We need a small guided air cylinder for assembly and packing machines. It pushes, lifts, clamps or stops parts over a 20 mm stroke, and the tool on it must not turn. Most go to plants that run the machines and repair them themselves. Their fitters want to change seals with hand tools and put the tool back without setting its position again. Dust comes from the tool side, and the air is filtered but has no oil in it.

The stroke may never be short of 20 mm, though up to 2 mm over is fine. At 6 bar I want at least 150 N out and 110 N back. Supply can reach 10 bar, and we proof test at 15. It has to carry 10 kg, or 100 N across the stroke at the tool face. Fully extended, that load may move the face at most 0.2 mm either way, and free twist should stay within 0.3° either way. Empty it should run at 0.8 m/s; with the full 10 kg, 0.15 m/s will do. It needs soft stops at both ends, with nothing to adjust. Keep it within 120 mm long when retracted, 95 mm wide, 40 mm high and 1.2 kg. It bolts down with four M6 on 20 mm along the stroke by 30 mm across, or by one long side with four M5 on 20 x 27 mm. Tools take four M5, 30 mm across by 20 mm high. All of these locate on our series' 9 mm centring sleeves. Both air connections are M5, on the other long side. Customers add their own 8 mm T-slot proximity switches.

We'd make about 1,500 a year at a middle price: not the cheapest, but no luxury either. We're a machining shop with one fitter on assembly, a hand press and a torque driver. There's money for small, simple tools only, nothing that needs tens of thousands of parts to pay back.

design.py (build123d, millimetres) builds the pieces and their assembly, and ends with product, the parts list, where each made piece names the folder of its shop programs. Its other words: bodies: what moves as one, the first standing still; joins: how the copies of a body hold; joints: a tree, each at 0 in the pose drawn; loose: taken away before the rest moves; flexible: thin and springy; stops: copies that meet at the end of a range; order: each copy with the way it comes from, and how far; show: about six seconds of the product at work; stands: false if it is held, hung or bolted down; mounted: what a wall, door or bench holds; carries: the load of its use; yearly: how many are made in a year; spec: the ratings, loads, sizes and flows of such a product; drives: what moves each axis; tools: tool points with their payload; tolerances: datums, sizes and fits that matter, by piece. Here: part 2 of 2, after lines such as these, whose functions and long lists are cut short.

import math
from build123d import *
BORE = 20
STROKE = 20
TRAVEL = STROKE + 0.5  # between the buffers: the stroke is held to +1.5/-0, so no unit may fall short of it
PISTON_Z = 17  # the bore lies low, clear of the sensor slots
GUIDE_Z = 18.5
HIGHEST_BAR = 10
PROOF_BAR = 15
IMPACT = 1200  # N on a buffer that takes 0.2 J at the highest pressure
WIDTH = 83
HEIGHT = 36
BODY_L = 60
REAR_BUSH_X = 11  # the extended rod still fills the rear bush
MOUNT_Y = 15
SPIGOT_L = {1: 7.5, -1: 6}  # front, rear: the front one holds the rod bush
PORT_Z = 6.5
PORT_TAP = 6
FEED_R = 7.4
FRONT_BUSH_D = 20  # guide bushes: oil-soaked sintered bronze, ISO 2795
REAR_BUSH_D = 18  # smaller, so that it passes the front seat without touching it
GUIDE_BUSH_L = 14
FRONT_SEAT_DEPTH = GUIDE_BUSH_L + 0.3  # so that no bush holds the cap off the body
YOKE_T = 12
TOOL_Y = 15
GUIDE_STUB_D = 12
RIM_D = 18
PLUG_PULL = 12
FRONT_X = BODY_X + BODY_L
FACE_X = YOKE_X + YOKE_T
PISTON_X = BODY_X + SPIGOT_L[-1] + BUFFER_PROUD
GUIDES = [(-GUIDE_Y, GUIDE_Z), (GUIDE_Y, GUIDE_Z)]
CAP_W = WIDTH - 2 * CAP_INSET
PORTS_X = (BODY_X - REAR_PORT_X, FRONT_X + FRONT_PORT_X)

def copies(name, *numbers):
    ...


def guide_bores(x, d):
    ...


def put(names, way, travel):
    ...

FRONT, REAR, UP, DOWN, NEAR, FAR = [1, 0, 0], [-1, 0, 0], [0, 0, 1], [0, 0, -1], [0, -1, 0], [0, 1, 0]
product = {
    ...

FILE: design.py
    "order": [
        {"put": ["Body-1"]},
        put(copies("Rear guide bush", 1, 2), FRONT, 55),  # on a stepped mandrel, each bush down to its shoulder
        put(copies("Front guide bush", 1, 2), FRONT, 20),
        put(["Dowel-1"], REAR, 10),
        put(["Dowel-2"], FRONT, 10),
        {"group": "carrier", "steps": [
            {"put": ["Magnet carrier-1"]},
            put(["Buffer-1"], REAR, 6),
            put(["Ring magnet-1"], FRONT, 10),  # either way round
            put(["Wear band-1"], FRONT, 10)]},
        {"group": "piston", "steps": [
            {"put": ["Piston-1"]},
            put(["Piston seal-1"], REAR, 10),  # both cups greased, over a fitting cone
            put(["Piston seal-2"], FRONT, 10),
            put(["Buffer-2"], FRONT, 6)]},
        {"group": "piston rod", "steps": [
            {"put": ["Piston rod-1"]},
            put(["Rod O-ring-1"], REAR, 30),  # greased
            put(["@piston"], REAR, 35),
            put(["@carrier"], REAR, 22),
            put(["Piston nut-1"], REAR, 12)]},
        put(["@piston rod"], FRONT, 65),  # bore, wear band and rod are greased first, and the cups' grooves filled: 0.5 g in all
        {"group": "front cap", "steps": [
            {"put": ["Front cap-1"]},
            put(["Duct ball-2"], DOWN, 8),
            put(["Rod bush-1"], REAR, 14),
            put(["Rod seal-1", *copies("Guide wiper", 1, 2)], FRONT, 8),  # greased, and pushed straight in until they snap
            put(["Cap O-ring-2"], REAR, 8)]},  # greased
        put(["@front cap"], FRONT, 45),
        put(copies("Cap screw", 5, 6, 7, 8), FRONT, 42),
        {"group": "rear cap", "steps": [
            {"put": ["Rear cap-1"]},
            put(["Duct ball-1"], DOWN, 8),
            put(["Cap O-ring-1"], FRONT, 8)]},  # greased
        put(["@rear cap"], REAR, 15),
        put(copies("Cap screw", 1, 2, 3, 4), REAR, 22),
        put(["Washer-1"], FRONT, 15),  # down to the rod's shoulder
        {"group": "yoke", "steps": [
            {"put": ["Yoke-1"]},
            put(copies("Guide rod", 1, 2), REAR, 15),
            put(["Clamp sleeve-1"], NEAR, 15),  # greased, saddle toward the rod
            put(["Clamp screw-1"], NEAR, 22),
            put(["Clamp sleeve-2"], FAR, 15),
            put(["Clamp screw-2"], FAR, 22)]},
        put(["@yoke"], FRONT, 106),  # the guide rods are greased first
        put(["Sleeve nut-1"], FRONT, 15),  # tightened with the yoke retracted and a spanner on the flats
        put(copies("Port plug", 1, 2), NEAR, 10),
        put(["Label-1"], NEAR, 10),
    ],
    "show": [
        {"move": {"pull rear plug": PLUG_PULL, "pull front plug": PLUG_PULL}, "seconds": 0.8},
        {"move": {"stroke": TRAVEL}, "seconds": 1.2},
        {"move": {"stroke": 0}, "seconds": 1.2},
        {"move": {"stroke": TRAVEL}, "seconds": 0.6},
        {"move": {"stroke": 0}, "seconds": 0.6},
        {"move": {"stroke": TRAVEL}, "seconds": 0.6},
        {"move": {"stroke": 0}, "seconds": 1},
    ],
    "carries": [{"on": ["Yoke-1"], "newtons": 100}],
    "stands": False,
    "mounted": ["Body-1"],
    "tolerances": {
        "Body": {"general": "ISO 2768-mK", "datums": [[BODY_L, MOUNT_Y, HEIGHT / 4], [BODY_L / 2, 0, PISTON_Z], [REAR_BUSH_X + GUIDE_BUSH_L / 2, *GUIDES[0]]],
                 "features": [*guide_bores(BODY_L - FRONT_SEAT_DEPTH / 2, FRONT_BUSH_D), *guide_bores(REAR_BUSH_X + GUIDE_BUSH_L / 2, REAR_BUSH_D)]},
        "Yoke": {"general": "ISO 2768-mK", "datums": [[0, TOOL_Y, GUIDE_Z], *[[YOKE_T / 2, *spot] for spot in GUIDES]], "features": guide_bores(YOKE_T / 2, GUIDE_STUB_D)},
    },
    "spec": {
        "size": [FACE_X, WIDTH, HEIGHT],  # without plugs and label
        "grams": 970,
        "mates": [["Front cap-1", "M5"], ["Rear cap-1", "M5"], ["Body-1", "M6"], ["Yoke-1", "M5"]],
        "loads": [
            {"on": "Yoke-1", "newtons": 100, "way": DOWN, "at": [FACE_X, 0, HEIGHT / 2]},
            {"joint": "stroke", "newtons": IMPACT},
            {"in": "Body-1", "bar": PROOF_BAR},
        ],
        "flows": [
            {"of": "air", "bar": HIGHEST_BAR, "in": [PORTS_X[0], PORT_TAP - CAP_W / 2, PORT_Z], "out": [PISTON_X - 1, 0, PISTON_Z - (BORE + RIM_D) / 4], "bore": 1.5},
            {"of": "air", "bar": HIGHEST_BAR, "in": [PORTS_X[1], PORT_TAP - CAP_W / 2, PORT_Z], "out": [FRONT_X - SPIGOT_L[1] - STROKE / 2, 0, PISTON_Z - FEED_R], "bore": 1.5},
        ],
    },
}
